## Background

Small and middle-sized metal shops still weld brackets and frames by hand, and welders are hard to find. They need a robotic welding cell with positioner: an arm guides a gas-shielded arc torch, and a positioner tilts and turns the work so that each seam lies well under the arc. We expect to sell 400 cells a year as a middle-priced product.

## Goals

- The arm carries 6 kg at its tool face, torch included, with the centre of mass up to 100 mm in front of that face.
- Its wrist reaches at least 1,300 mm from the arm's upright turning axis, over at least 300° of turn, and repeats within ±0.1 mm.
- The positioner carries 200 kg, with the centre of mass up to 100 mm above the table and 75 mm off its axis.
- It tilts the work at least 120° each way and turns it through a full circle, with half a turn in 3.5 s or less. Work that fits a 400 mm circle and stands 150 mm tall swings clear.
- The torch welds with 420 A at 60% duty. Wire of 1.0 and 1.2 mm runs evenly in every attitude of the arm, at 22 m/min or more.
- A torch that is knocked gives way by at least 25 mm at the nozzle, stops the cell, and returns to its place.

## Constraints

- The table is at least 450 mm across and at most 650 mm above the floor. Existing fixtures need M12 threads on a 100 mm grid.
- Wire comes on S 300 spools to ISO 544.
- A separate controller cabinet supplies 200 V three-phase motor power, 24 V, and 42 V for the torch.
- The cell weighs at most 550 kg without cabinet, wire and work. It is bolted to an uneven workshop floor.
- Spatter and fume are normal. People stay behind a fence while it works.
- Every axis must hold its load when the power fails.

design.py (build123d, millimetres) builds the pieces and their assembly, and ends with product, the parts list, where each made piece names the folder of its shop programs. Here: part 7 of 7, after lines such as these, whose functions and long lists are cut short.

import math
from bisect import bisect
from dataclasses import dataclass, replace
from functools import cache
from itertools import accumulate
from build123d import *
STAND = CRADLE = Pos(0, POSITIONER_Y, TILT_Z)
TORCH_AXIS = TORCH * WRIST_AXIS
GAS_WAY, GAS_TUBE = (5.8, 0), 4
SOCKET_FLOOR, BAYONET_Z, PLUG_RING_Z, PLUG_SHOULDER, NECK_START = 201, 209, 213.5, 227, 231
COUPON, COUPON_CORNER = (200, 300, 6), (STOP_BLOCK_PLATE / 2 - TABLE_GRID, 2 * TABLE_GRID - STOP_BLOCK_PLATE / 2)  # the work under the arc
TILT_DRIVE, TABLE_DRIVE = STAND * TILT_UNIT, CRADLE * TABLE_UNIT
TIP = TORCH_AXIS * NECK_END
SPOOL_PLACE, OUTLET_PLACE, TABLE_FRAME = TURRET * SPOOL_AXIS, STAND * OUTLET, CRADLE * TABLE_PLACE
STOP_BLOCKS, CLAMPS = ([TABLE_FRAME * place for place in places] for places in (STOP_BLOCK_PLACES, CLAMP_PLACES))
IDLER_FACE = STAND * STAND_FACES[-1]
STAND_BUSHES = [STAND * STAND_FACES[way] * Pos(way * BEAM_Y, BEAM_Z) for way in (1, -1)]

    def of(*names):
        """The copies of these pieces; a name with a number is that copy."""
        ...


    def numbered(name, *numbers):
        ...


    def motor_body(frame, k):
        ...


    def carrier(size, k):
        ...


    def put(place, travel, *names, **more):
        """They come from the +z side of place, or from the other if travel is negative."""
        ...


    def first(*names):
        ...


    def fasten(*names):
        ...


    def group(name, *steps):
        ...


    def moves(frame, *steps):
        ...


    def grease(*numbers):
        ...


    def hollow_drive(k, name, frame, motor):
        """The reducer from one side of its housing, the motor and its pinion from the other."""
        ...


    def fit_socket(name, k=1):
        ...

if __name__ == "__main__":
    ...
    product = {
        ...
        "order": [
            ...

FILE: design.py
            put(SPOOL_PLACE, 30, "Spool axle"), put(SPOOL_PLACE, -25, "Axle washer"), put(SPOOL_PLACE, -25, "Axle nut"),
            put(SPOOL_PLACE, 110, "Spool hub"), *fasten("Spool dowel"), put(SPOOL_PLACE, 60, "Drag spring"), put(SPOOL_PLACE, 40, "Axle washer-2"), put(SPOOL_PLACE, 30, "Axle nut-2"),
            put(SPOOL_PLACE, 110, "Wire spool"), put(SPOOL_PLACE, 10, "Spool cap"), *fasten("Spool cap screw"),
            group("positioner", first("Positioner foot"), put(STAND, 50, "Drive stand"), put(STAND, 50, "Idler stand"), put(STAND, 450, "Beam"), put(STAND, 5, numbered("Levelling nut", 5, 6, 7, 8)), *fasten("Foot screw"),
                  *[put(place, 40, f"Stand bush-{k}") for k, place in enumerate(STAND_BUSHES, 1)],
                  *fasten("Stand screw"),
                  group("tilt reducer", first("Large case-2", carrier("Large", 2), "Large input gear-2"), put(TILT_DRIVE, 70, "Tilt spacer"), put(TILT_DRIVE, 60, "Large O-ring-2")),
                  put(TILT_DRIVE, -80, "@tilt reducer"), put(TILT_DRIVE, -130, "Tilt case screw"),
                  group("tilt adapter", first("Tilt adapter"), put(TILT_DRIVE, -20, "Large O-ring-3"), put(TILT_DRIVE, 20, "Input seal-2")), put(TILT_DRIVE, 50, "@tilt adapter"), *fasten("Tilt adapter screw"),
                  put(TILT_DRIVE, 60, motor_body(130, 3), "Rotor 130-3"), *fasten("Tilt motor screw"), put(TILT_DRIVE, -55, "Draw washer-2"), *fasten("Tilt draw screw", "Tilt dowel"),
                  group("drive hub", first("Drive hub"), put(TILT_DRIVE, 10, "Output O-ring-2")), put(TILT_DRIVE, -45, "@drive hub"),
                  put(TILT_DRIVE, 30, "Idler housing"), put(IDLER_FACE, 5, numbered("Idler washer", *range(1, 7))), *fasten("Idler housing screw"),
                  put(TILT_DRIVE, -30, "Drive plate"), {**first("Hub screw"), "path": moves(STAND, (-90, 0, 0), (0, 0, 300))},
                  group("cradle", first("Cradle"), *grease(11, 12), *fasten("Lifting plug"), *hollow_drive(2, "Table", 100, 2),
                        *[put(STAND, 70, numbered(name, 1, 2, 3, 4)) for name in ("Brush holder", "Brush spring", "Earth brush")],
                        put(STAND, -60, "Belly plate"), *fasten("Belly screw"), put(STAND, -20, "Grommet-5")),
                  {"put": ["@cradle"], "path": moves(STAND, (-6, 0, 0), (0, 0, 300))}, *fasten("Cradle screw", "Cradle dowel"),
                  put(IDLER_FACE, 130, "Idler trunnion"), *fasten("Idler screw"),
                  put(IDLER_FACE, 80, "Idler inner ring", "Idler outer ring"), put(IDLER_FACE, 20, "Idler cap"), *fasten("Idler cap screw"), put(IDLER_FACE, 20, "Idler grommet"),
                  *grease(9, 10), *fasten("Table dowel"), put(STAND, 30, "Table insulator"),
                  group("table", first("Table"), put(STAND, -20, "Earth ring"), *fasten("Earth ring screw"), put(STAND, 25, numbered("Screw bush", *range(1, 9)))), put(STAND, 30, "@table"),
                  put(STAND, 20, numbered("Table washer", *range(1, 9))), *fasten("Table screw"), put(STAND, 15, numbered("Table plug", *range(1, 9))),
                  put(TILT_DRIVE, -30, "Outlet bracket"), *fasten("Outlet screw"), put(OUTLET_PLACE, 30, "Connector-3"), *fasten("Outlet connector screw"), *fit_socket("Current", 2)),
            put(OUTLET_PLACE, 500, "@positioner"), put(STAND, 20, numbered("Stop block", 1, 2)),
            *[{**first(numbered("Stop block screw", 2 * k + 1, 2 * k + 2)), "path": moves(place, (0, 0, 45), (0, 150, 0))} for k, place in enumerate(STOP_BLOCKS)], put(OUTLET_PLACE, COUPON[1] + 100, "Coupon"),
            *[put(STAND, 20, f"Clamp base-{k}", f"Clamp lever-{k}", f"Clamp grip-{k}") for k in (1, 2)], *fasten("Clamp screw"),
        ],
        "show": [
            {"move": {"shoulder": 7.5, "elbow": 8.4, "bend": -0.9, "feed": 1440, "spool": 74}, "seconds": 1.8, "steady": True},
            {"move": {"shoulder": 5, "elbow": 24, "bend": -10}, "seconds": 0.5},
            {"move": {"turn": 25, "shoulder": -28, "elbow": 25, "roll": 50, "bend": 30, "twist": 90, "swivel": -90}, "seconds": 1.1},
            {"move": {"tilt": 100, "table": 180, "turn": -25, "roll": -50, "twist": -120, "swivel": 120}, "seconds": 1.6},
            {"move": {"tilt": 0, "table": 360, "turn": 0, "roll": 0, "twist": 0, "swivel": 0}, "seconds": 1.6},
            {"move": {"shoulder": 0, "elbow": 16, "bend": -12}, "seconds": 0.8},
            {"move": {"elbow": 0, "bend": 0}, "seconds": 0.6},
        ],
        "spec": {"volts": 200,
                 "grams": 478000,  # arm 130 kg and torch 3.8 kg; estimated: pedestal 65, spool holder and boxes 9, positioner 270; without wire and work
                 # The gas from the neck holder on; before it, it runs in hoses and through the bought valve
                 "flows": [{"of": "argon", "bar": 0.1, "in": list((TORCH_AXIS * Pos(*GAS_WAY, SOCKET_FLOOR - 8)).position), "out": list((TIP * Pos(6, 0, 42)).position), "bore": 2}]},
        "tolerances": {"together": [["Drive plate", "Cradle"]]},  # the cradle's dowel holes are reamed through the plate once its screws are tight
        "stands": False,
        "mounted": of("Pedestal foot", "Positioner foot"),
    }
